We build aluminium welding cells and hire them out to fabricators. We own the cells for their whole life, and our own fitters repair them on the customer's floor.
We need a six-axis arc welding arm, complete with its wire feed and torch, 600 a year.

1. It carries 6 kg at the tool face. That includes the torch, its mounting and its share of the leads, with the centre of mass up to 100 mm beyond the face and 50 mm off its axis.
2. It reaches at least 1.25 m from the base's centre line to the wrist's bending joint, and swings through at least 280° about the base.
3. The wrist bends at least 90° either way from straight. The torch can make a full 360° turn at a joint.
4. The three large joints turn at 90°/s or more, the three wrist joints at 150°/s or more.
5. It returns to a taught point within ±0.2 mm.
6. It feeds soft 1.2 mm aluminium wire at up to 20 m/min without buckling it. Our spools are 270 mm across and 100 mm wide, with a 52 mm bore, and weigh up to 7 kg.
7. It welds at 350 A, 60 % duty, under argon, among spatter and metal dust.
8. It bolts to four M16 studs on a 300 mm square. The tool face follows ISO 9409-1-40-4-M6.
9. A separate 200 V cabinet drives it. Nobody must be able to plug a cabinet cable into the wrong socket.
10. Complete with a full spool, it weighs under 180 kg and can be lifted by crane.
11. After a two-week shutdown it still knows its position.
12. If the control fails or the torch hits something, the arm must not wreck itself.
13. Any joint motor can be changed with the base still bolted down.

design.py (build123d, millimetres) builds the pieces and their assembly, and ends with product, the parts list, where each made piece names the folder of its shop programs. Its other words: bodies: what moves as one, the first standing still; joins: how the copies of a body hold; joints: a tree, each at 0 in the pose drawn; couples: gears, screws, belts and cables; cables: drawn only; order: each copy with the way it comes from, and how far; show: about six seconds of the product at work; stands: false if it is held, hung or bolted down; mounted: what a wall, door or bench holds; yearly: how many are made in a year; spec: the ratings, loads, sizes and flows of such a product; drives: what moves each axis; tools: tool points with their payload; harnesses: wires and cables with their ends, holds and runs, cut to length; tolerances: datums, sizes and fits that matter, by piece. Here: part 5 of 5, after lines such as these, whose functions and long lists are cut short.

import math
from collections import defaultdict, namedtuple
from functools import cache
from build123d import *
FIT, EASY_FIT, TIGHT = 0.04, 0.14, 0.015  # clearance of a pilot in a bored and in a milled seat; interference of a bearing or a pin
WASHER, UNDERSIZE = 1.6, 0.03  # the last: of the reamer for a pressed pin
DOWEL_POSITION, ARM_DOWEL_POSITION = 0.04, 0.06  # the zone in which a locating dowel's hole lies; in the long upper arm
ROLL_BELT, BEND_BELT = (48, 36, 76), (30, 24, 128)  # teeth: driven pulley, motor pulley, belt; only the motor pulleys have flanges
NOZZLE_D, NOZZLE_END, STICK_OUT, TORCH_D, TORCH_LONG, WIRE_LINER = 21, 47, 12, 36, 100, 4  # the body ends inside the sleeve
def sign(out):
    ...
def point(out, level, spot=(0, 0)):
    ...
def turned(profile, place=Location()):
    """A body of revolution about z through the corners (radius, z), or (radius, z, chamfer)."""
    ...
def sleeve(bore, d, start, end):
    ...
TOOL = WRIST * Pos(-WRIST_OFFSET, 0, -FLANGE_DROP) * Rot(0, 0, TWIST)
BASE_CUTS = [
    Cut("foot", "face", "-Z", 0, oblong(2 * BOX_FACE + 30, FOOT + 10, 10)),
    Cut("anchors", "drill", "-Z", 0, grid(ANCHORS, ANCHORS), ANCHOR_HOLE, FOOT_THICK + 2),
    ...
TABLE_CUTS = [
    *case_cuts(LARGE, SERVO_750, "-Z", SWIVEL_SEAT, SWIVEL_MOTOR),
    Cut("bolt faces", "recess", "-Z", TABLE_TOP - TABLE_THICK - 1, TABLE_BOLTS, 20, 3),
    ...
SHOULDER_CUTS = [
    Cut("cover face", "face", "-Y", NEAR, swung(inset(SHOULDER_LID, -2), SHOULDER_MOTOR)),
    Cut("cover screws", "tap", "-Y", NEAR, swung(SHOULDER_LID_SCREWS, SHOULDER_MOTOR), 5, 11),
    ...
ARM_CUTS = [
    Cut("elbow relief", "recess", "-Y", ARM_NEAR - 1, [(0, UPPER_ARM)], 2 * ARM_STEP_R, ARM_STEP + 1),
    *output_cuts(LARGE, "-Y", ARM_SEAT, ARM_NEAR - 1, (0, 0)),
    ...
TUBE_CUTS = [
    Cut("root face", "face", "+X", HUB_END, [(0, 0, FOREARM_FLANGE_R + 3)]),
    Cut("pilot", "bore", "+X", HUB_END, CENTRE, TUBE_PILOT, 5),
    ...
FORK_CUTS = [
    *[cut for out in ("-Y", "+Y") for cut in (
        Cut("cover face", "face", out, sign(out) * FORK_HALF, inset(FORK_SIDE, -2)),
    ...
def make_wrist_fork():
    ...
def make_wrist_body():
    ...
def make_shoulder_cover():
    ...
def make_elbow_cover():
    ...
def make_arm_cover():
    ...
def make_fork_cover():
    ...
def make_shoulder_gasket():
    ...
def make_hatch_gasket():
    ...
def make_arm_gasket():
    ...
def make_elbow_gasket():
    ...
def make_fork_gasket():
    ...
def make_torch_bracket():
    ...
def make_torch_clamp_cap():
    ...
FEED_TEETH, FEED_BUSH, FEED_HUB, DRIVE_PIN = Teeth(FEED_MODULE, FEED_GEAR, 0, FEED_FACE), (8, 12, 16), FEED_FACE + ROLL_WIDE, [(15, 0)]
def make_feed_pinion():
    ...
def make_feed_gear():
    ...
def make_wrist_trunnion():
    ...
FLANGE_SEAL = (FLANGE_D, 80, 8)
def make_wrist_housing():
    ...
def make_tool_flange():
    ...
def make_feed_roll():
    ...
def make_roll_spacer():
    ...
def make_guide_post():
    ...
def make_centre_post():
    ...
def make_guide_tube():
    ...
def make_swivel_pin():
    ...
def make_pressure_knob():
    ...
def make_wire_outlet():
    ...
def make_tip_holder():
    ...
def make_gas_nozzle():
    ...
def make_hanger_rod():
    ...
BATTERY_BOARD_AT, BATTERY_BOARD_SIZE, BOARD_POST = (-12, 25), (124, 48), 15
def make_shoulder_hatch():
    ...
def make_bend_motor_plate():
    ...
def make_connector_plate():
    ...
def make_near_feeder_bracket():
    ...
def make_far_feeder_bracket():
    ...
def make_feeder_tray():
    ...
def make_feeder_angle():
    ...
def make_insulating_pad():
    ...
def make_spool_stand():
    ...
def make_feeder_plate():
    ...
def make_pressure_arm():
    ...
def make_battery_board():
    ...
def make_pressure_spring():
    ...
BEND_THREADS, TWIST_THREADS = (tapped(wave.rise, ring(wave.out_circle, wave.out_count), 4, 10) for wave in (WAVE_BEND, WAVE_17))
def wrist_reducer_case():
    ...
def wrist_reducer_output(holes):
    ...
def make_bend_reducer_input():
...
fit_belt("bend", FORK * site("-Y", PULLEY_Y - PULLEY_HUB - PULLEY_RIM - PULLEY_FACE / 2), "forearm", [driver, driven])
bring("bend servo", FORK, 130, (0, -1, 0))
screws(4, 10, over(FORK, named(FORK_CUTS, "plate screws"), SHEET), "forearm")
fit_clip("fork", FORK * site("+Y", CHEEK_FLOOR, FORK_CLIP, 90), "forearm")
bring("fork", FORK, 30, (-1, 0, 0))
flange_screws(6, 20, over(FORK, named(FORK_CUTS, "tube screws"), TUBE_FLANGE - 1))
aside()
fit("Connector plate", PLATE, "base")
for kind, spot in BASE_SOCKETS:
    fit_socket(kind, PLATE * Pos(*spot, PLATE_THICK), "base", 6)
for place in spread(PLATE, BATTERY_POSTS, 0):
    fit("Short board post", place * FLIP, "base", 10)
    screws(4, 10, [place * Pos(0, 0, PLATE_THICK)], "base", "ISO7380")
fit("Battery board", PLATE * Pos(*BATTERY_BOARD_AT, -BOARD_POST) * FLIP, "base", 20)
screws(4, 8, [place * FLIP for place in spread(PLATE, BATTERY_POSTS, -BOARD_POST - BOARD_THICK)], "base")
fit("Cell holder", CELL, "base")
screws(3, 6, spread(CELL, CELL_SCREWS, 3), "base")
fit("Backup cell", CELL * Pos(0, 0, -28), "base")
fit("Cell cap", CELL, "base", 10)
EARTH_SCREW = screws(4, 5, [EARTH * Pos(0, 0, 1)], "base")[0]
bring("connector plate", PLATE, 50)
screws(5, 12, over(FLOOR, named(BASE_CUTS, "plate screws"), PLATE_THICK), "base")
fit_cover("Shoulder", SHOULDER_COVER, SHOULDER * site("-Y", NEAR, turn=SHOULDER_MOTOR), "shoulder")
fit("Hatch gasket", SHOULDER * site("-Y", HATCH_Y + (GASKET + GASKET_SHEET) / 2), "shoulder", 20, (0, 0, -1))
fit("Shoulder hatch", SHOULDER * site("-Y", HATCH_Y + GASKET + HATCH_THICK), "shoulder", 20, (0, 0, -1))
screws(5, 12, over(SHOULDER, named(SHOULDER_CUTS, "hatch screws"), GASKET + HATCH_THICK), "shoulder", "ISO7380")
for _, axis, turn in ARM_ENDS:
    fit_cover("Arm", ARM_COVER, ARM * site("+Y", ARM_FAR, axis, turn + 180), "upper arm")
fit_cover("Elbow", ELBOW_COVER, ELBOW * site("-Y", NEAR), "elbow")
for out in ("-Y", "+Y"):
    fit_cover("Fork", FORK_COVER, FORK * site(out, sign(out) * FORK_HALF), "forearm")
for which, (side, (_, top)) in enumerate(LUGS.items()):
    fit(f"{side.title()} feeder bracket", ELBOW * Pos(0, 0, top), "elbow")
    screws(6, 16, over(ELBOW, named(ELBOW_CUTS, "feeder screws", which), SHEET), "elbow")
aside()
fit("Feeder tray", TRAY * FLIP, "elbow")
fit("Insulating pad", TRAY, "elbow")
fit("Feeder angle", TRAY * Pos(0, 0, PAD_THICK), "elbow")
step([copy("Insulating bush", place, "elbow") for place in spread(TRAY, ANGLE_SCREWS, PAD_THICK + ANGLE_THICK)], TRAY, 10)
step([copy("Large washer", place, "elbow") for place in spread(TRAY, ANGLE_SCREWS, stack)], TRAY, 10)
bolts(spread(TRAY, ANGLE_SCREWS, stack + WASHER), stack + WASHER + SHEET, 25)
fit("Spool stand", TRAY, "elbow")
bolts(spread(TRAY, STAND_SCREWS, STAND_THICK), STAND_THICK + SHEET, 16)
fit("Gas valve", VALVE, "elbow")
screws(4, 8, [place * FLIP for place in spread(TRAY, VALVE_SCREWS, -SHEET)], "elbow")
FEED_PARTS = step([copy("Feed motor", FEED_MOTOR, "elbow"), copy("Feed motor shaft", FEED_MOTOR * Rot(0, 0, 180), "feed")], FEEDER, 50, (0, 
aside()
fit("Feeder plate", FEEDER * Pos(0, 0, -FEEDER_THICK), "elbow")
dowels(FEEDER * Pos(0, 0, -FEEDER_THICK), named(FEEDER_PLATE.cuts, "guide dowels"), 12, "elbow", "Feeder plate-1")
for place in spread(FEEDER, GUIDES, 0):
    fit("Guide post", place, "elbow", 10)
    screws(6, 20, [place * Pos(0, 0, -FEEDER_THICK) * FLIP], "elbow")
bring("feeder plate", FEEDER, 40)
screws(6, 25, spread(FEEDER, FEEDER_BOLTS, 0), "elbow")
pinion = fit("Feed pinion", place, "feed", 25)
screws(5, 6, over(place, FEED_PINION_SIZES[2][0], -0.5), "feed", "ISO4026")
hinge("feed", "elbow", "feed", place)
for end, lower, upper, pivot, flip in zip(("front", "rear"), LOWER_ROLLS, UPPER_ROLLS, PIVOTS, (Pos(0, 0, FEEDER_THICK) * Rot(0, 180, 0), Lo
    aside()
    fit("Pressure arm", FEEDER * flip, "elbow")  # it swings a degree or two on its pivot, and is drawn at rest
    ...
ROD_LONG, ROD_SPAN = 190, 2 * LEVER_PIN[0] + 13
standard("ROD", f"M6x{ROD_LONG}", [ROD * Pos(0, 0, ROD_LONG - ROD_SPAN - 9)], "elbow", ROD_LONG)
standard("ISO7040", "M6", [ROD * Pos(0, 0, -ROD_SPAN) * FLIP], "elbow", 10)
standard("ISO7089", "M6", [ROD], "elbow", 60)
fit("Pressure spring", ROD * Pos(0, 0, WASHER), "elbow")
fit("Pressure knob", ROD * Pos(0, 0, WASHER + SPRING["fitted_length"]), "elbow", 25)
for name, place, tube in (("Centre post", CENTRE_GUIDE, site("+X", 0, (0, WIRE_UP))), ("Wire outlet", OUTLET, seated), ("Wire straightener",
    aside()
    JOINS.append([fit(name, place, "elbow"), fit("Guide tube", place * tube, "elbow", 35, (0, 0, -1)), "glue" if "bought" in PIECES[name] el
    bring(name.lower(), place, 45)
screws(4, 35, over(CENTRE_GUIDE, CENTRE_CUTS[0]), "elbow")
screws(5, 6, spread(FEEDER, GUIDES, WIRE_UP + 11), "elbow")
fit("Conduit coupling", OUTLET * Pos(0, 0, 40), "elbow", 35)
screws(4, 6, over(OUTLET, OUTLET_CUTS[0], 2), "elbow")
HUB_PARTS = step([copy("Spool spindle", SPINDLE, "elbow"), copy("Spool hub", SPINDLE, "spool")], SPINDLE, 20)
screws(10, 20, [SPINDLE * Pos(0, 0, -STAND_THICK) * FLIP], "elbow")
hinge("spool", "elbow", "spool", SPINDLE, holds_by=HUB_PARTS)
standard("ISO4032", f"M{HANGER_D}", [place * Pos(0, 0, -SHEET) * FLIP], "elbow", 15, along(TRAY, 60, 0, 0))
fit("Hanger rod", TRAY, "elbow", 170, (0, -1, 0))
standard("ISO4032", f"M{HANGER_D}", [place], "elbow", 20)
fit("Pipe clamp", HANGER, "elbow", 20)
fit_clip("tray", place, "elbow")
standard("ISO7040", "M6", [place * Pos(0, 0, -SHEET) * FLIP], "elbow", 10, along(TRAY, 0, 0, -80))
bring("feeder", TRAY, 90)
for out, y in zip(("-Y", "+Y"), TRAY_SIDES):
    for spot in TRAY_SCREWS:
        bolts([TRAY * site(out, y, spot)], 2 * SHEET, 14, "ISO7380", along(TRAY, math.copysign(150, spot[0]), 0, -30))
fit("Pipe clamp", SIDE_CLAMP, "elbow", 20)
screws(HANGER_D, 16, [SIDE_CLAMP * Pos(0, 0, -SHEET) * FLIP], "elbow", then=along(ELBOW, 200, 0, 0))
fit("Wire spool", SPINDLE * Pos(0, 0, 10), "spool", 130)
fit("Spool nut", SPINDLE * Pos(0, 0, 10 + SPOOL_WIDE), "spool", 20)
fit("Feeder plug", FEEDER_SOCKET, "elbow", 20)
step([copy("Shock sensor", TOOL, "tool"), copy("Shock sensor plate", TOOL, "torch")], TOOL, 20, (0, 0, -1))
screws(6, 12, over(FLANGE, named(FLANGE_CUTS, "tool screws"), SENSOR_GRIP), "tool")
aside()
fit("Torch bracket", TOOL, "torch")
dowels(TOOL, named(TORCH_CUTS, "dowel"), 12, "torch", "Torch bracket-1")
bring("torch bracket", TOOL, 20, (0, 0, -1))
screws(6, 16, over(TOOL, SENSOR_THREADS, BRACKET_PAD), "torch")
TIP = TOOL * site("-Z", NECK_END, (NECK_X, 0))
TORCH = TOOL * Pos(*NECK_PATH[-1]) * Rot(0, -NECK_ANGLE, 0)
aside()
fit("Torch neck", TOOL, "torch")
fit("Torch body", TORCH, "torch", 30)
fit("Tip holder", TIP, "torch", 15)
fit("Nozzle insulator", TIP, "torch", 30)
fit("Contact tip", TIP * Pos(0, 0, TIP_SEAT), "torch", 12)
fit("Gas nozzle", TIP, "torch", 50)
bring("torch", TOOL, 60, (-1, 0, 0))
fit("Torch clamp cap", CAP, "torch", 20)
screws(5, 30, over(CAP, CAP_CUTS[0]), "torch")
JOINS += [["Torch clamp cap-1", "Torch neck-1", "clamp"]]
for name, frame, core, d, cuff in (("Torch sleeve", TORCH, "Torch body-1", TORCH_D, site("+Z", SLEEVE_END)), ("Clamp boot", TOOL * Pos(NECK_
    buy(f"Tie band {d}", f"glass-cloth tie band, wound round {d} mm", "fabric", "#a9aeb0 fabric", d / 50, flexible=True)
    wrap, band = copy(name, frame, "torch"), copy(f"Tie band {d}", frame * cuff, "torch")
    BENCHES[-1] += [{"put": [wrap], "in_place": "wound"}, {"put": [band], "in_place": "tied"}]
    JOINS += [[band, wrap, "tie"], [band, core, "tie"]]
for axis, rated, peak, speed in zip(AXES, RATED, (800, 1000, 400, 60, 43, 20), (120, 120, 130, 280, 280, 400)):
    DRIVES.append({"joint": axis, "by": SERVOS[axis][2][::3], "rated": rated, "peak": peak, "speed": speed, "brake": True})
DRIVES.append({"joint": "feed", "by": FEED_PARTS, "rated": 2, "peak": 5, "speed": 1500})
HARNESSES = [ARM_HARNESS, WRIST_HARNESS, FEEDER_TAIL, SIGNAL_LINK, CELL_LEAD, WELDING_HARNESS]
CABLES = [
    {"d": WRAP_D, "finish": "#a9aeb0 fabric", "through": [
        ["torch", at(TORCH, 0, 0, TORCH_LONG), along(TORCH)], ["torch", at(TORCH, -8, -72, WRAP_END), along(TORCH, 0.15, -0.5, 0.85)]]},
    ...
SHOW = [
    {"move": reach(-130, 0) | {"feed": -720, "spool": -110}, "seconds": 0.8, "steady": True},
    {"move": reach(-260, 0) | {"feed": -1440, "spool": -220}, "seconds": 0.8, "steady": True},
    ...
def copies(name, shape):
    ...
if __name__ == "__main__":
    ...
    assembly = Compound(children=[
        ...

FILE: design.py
        *copies("Wrist fork", make_wrist_fork()),  # Wrist fork
        *copies("Dowel 5x12", dowel(5, 12)),  # Dowel 5x12
        *copies("Diamond pin 5x12", diamond_pin(*DIAMOND_PINS[5])),  # Diamond pin 5x12
        *copies("Wrist body", make_wrist_body()),  # Wrist body
        *copies("Wrist bearing outer ring", make_wrist_bearing_outer_ring()),  # Wrist bearing outer ring
        *copies("Wrist bearing inner ring", make_wrist_bearing_inner_ring()),  # Wrist bearing inner ring
        *copies("Wrist housing", make_wrist_housing()),  # Wrist housing
        *copies("Cap screw M3x12", cap_screw(3, 12)),  # Cap screw M3x12
        *copies("Twist reducer case", wrist_reducer_case()),  # Twist reducer case
        *copies("Twist reducer output", wrist_reducer_output(TWIST_THREADS)),  # Twist reducer output
        *copies("Twist reducer input", make_twist_reducer_input()),  # Twist reducer input
        *copies("Flange seal", lip_seal(*FLANGE_SEAL)),  # Flange seal
        *copies("Tool flange", make_tool_flange()),  # Tool flange
        *copies("Cap screw M4x12", cap_screw(4, 12)),  # Cap screw M4x12
        *copies("Bend reducer case", wrist_reducer_case()),  # Bend reducer case
        *copies("Bend reducer output", wrist_reducer_output(BEND_THREADS)),  # Bend reducer output
        *copies("Bend reducer input", make_bend_reducer_input()),  # Bend reducer input
        *copies("Cap screw M3x14", cap_screw(3, 14)),  # Cap screw M3x14
        *copies("Clip spacer", turned(sleeve(4.3, 8, 0, CLIP_SPACER))),  # Clip spacer
        *copies("P clip 5", p_clip(*CLIPS["wrist"])),  # P clip 5
        *copies("Wrist trunnion", make_wrist_trunnion()),  # Wrist trunnion
        *copies("Button screw M4x10", button_screw(4, 10)),  # Button screw M4x10
        *copies("Bend motor plate", make_bend_motor_plate()),  # Bend motor plate
        *copies("Pulley 24", shaft_pulley(24, flanged=True)),  # Pulley 24
        *copies("Cap screw M4x10", cap_screw(4, 10)),  # Cap screw M4x10
        *copies("Bend belt", timing_belt(BEND_BELT)),  # Bend belt
        *copies("P clip 6.5", p_clip(*CLIPS["fork"])),  # P clip 6.5
        *copies("Connector plate", make_connector_plate()),  # Connector plate
        *copies("Power socket", panel_socket("power")),  # Power socket
        *copies("Wrist power socket", panel_socket("wrist power")),  # Wrist power socket
        *copies("Cap screw M3x6", cap_screw(3, 6)),  # Cap screw M3x6
        *copies("Signal socket", panel_socket("signal")),  # Signal socket
        *copies("Short board post", standoff(4, BOARD_POST, 0)),  # Short board post
        *copies("Battery board", make_battery_board()),  # Battery board
        *copies("Cell holder", make_cell_holder()),  # Cell holder
        *copies("Cell cap", make_cell_cap()),  # Cell cap
        *copies("Cap screw M4x6", cap_screw(4, 6)),  # Cap screw M4x6
        *copies("Backup cell", make_backup_cell()),  # Backup cell
        *copies("Cap screw M4x5", cap_screw(4, 5)),  # Cap screw M4x5
        *copies("Shoulder gasket", make_shoulder_gasket()),  # Shoulder gasket
        *copies("Shoulder cover", make_shoulder_cover()),  # Shoulder cover
        *copies("Button screw M5x16", button_screw(5, 16)),  # Button screw M5x16
        *copies("Hatch gasket", make_hatch_gasket()),  # Hatch gasket
        *copies("Shoulder hatch", make_shoulder_hatch()),  # Shoulder hatch
        *copies("Button screw M5x12", button_screw(5, 12)),  # Button screw M5x12
        *copies("Arm gasket", make_arm_gasket()),  # Arm gasket
        *copies("Arm cover", make_arm_cover()),  # Arm cover
        *copies("Elbow gasket", make_elbow_gasket()),  # Elbow gasket
        *copies("Elbow cover", make_elbow_cover()),  # Elbow cover
        *copies("Fork gasket", make_fork_gasket()),  # Fork gasket
        *copies("Fork cover", make_fork_cover()),  # Fork cover
        *copies("Button screw M4x12", button_screw(4, 12)),  # Button screw M4x12
        *copies("Near feeder bracket", make_near_feeder_bracket()),  # Near feeder bracket
        *copies("Cap screw M6x16", cap_screw(6, 16)),  # Cap screw M6x16
        *copies("Far feeder bracket", make_far_feeder_bracket()),  # Far feeder bracket
        *copies("Feeder tray", make_feeder_tray()),  # Feeder tray
        *copies("Insulating pad", make_insulating_pad()),  # Insulating pad
        *copies("Feeder angle", make_feeder_angle()),  # Feeder angle
        *copies("Insulating bush", make_insulating_bush()),  # Insulating bush
        *copies("Large washer", turned(sleeve(6.4, 18, 0, WASHER))),  # Large washer
        *copies("Lock nut M6", make_lock_nut_m6()),  # Lock nut M6
        *copies("Spool stand", make_spool_stand()),  # Spool stand
        *copies("Gas valve", make_gas_valve()),  # Gas valve
        *copies("Feed motor", make_feed_motor()),  # Feed motor
        *copies("Feed motor shaft", make_feed_motor_shaft()),  # Feed motor shaft
        *copies("Feeder plate", make_feeder_plate()),  # Feeder plate
        *copies("Dowel 4x12", dowel(4, 12)),  # Dowel 4x12
        *copies("Guide post", make_guide_post()),  # Guide post
        *copies("Cap screw M6x25", cap_screw(6, 25)),  # Cap screw M6x25
        *copies("Feed pinion", make_feed_pinion()),  # Feed pinion
        *copies("Pressure arm", make_pressure_arm()),  # Pressure arm
        *copies("Swivel pin", make_swivel_pin()),  # Swivel pin
        *copies("Retaining clip 6", make_retaining_clip_6()),  # Retaining clip 6
        *copies("Washer M8", turned(sleeve(8.4, 16, 0, WASHER))),  # Washer M8
        *copies("Shoulder screw 8x12", shoulder_screw(12)),  # Shoulder screw 8x12

        *copies("Roll spacer", make_roll_spacer()),  # Roll spacer
        *copies("Feed gear", make_feed_gear()),  # Feed gear
        *copies("Feed bush", turned(sleeve(FEED_BUSH[0] + FIT, FEED_BUSH[1] + 0.03, 0, FEED_BUSH[2]))),  # Feed bush
        *copies("Drive pin", dowel(3, 12)),  # Drive pin
        *copies("Feed roll", make_feed_roll()),  # Feed roll
        *copies("Roll washer", turned(sleeve(8.4, 24, 0, 2))),  # Roll washer
        *copies("Shoulder screw 8x30", shoulder_screw(30)),  # Shoulder screw 8x30
        *copies("Shoulder screw 8x20", shoulder_screw(20)),  # Shoulder screw 8x20
        *copies("Rod M6x190", turned(sleeve(0, 6, -ROD_LONG, 0))),  # Rod M6x190
        *copies("Washer M6", turned(sleeve(6.4, 12, 0, WASHER))),  # Washer M6
        *copies("Pressure spring", make_pressure_spring()),  # Pressure spring
        *copies("Pressure knob", make_pressure_knob()),  # Pressure knob
        *copies("Centre post", make_centre_post()),  # Centre post
        *copies("Guide tube", make_guide_tube()),  # Guide tube
        *copies("Cap screw M4x35", cap_screw(4, 35)),  # Cap screw M4x35
        *copies("Cap screw M5x6", cap_screw(5, 6)),  # Cap screw M5x6
        *copies("Wire outlet", make_wire_outlet()),  # Wire outlet
        *copies("Conduit coupling", make_conduit_coupling()),  # Conduit coupling
        *copies("Wire straightener", make_wire_straightener()),  # Wire straightener
        *copies("Spool spindle", make_spool_spindle()),  # Spool spindle
        *copies("Spool hub", make_spool_hub()),  # Spool hub
        *copies("Cap screw M10x20", cap_screw(10, 20)),  # Cap screw M10x20
        *copies("Nut M12", nut(12)),  # Nut M12
        *copies("Hanger rod", make_hanger_rod()),  # Hanger rod
        *copies("Pipe clamp", make_pipe_clamp()),  # Pipe clamp
        *copies("P clip 13", p_clip(*CLIPS["tray"])),  # P clip 13
        *copies("Cap screw M6x14", cap_screw(6, 14)),  # Cap screw M6x14
        *copies("Button screw M6x14", button_screw(6, 14)),  # Button screw M6x14
        *copies("Cap screw M12x16", cap_screw(12, 16)),  # Cap screw M12x16
        *copies("Wire spool", make_wire_spool()),  # Wire spool
        *copies("Spool nut", make_spool_nut()),  # Spool nut
        *copies("Feeder plug", make_feeder_plug()),  # Feeder plug
        *copies("Dowel 6x12", dowel(6, 12)),  # Dowel 6x12
        *copies("Shock sensor", make_shock_sensor()),  # Shock sensor
        *copies("Shock sensor plate", make_shock_sensor_plate()),  # Shock sensor plate
        *copies("Cap screw M6x12", cap_screw(6, 12)),  # Cap screw M6x12
        *copies("Torch bracket", make_torch_bracket()),  # Torch bracket
        *copies("Torch neck", make_torch_neck()),  # Torch neck
        *copies("Tip holder", make_tip_holder()),  # Tip holder
        *copies("Nozzle insulator", make_nozzle_insulator()),  # Nozzle insulator
        *copies("Contact tip", make_contact_tip()),  # Contact tip
        *copies("Gas nozzle", make_gas_nozzle()),  # Gas nozzle
        *copies("Torch body", make_torch_body()),  # Torch body
        *copies("Torch clamp cap", make_torch_clamp_cap()),  # Torch clamp cap
        *copies("Cap screw M5x30", cap_screw(5, 30)),  # Cap screw M5x30
        *copies("Torch sleeve", make_torch_sleeve()),  # Torch sleeve
        *copies("Tie band 36", tie_band(TORCH_D)),  # Tie band 36
        *copies("Clamp boot", make_clamp_boot()),  # Clamp boot
        *copies("Tie band 20", tie_band(20)),  # Tie band 20
    ])


def dowel_bands(cuts, position=DOWEL_POSITION):
    """The holes for the dowels that locate one link on the next."""
    return {"features": [{"at": [round(c, 2) for c in point(cut.out, cut.level - sign(cut.out) * cut.depth / 2, spot)], "d": cut.d, "size": "H7", "position": position}
                         for cut in cuts if cut.name in ("dowels", "output dowel") for spot in cut.spots]}


TOLERANCES = {
    "Base": dowel_bands(BASE_CUTS), "Turntable": dowel_bands(TABLE_CUTS), "Shoulder housing": dowel_bands(SHOULDER_CUTS),
    "Upper arm": dowel_bands(ARM_CUTS, ARM_DOWEL_POSITION), "Forearm tube": dowel_bands(TUBE_CUTS), "Wrist fork": dowel_bands(FORK_CUTS)}

product = {
    "name": "Six-axis arc welding robot",
    "yearly": 600,
    "pieces": PIECES,
    "bodies": dict(BODIES),
    "joins": JOINS,
    "tolerances": TOLERANCES,
    "joints": JOINTS,
    "couples": COUPLES,
    "drives": DRIVES,
    "tools": [{"on": "Tool flange-1", "at": at(TOOL), "payload_kg": 6}],
    "harnesses": HARNESSES,
    "cables": CABLES,
    "order": BENCHES[0],
    "show": SHOW,
    "stands": False,
    "mounted": ["Base-1"],
    "spec": {
        "grams": 160000,  # an estimated 145 kg for the arm and 15 kg for the welding set
        "volts": 200, "mates": [["Tool flange-1", "PCD 40"]],
        "flows": [{"of": "argon", "bar": 0.2, "in": at(TORCH, 0, 0, -10), "out": at(TIP, 5.5, 0, NOZZLE_END - 3), "bore": 2}]},
}
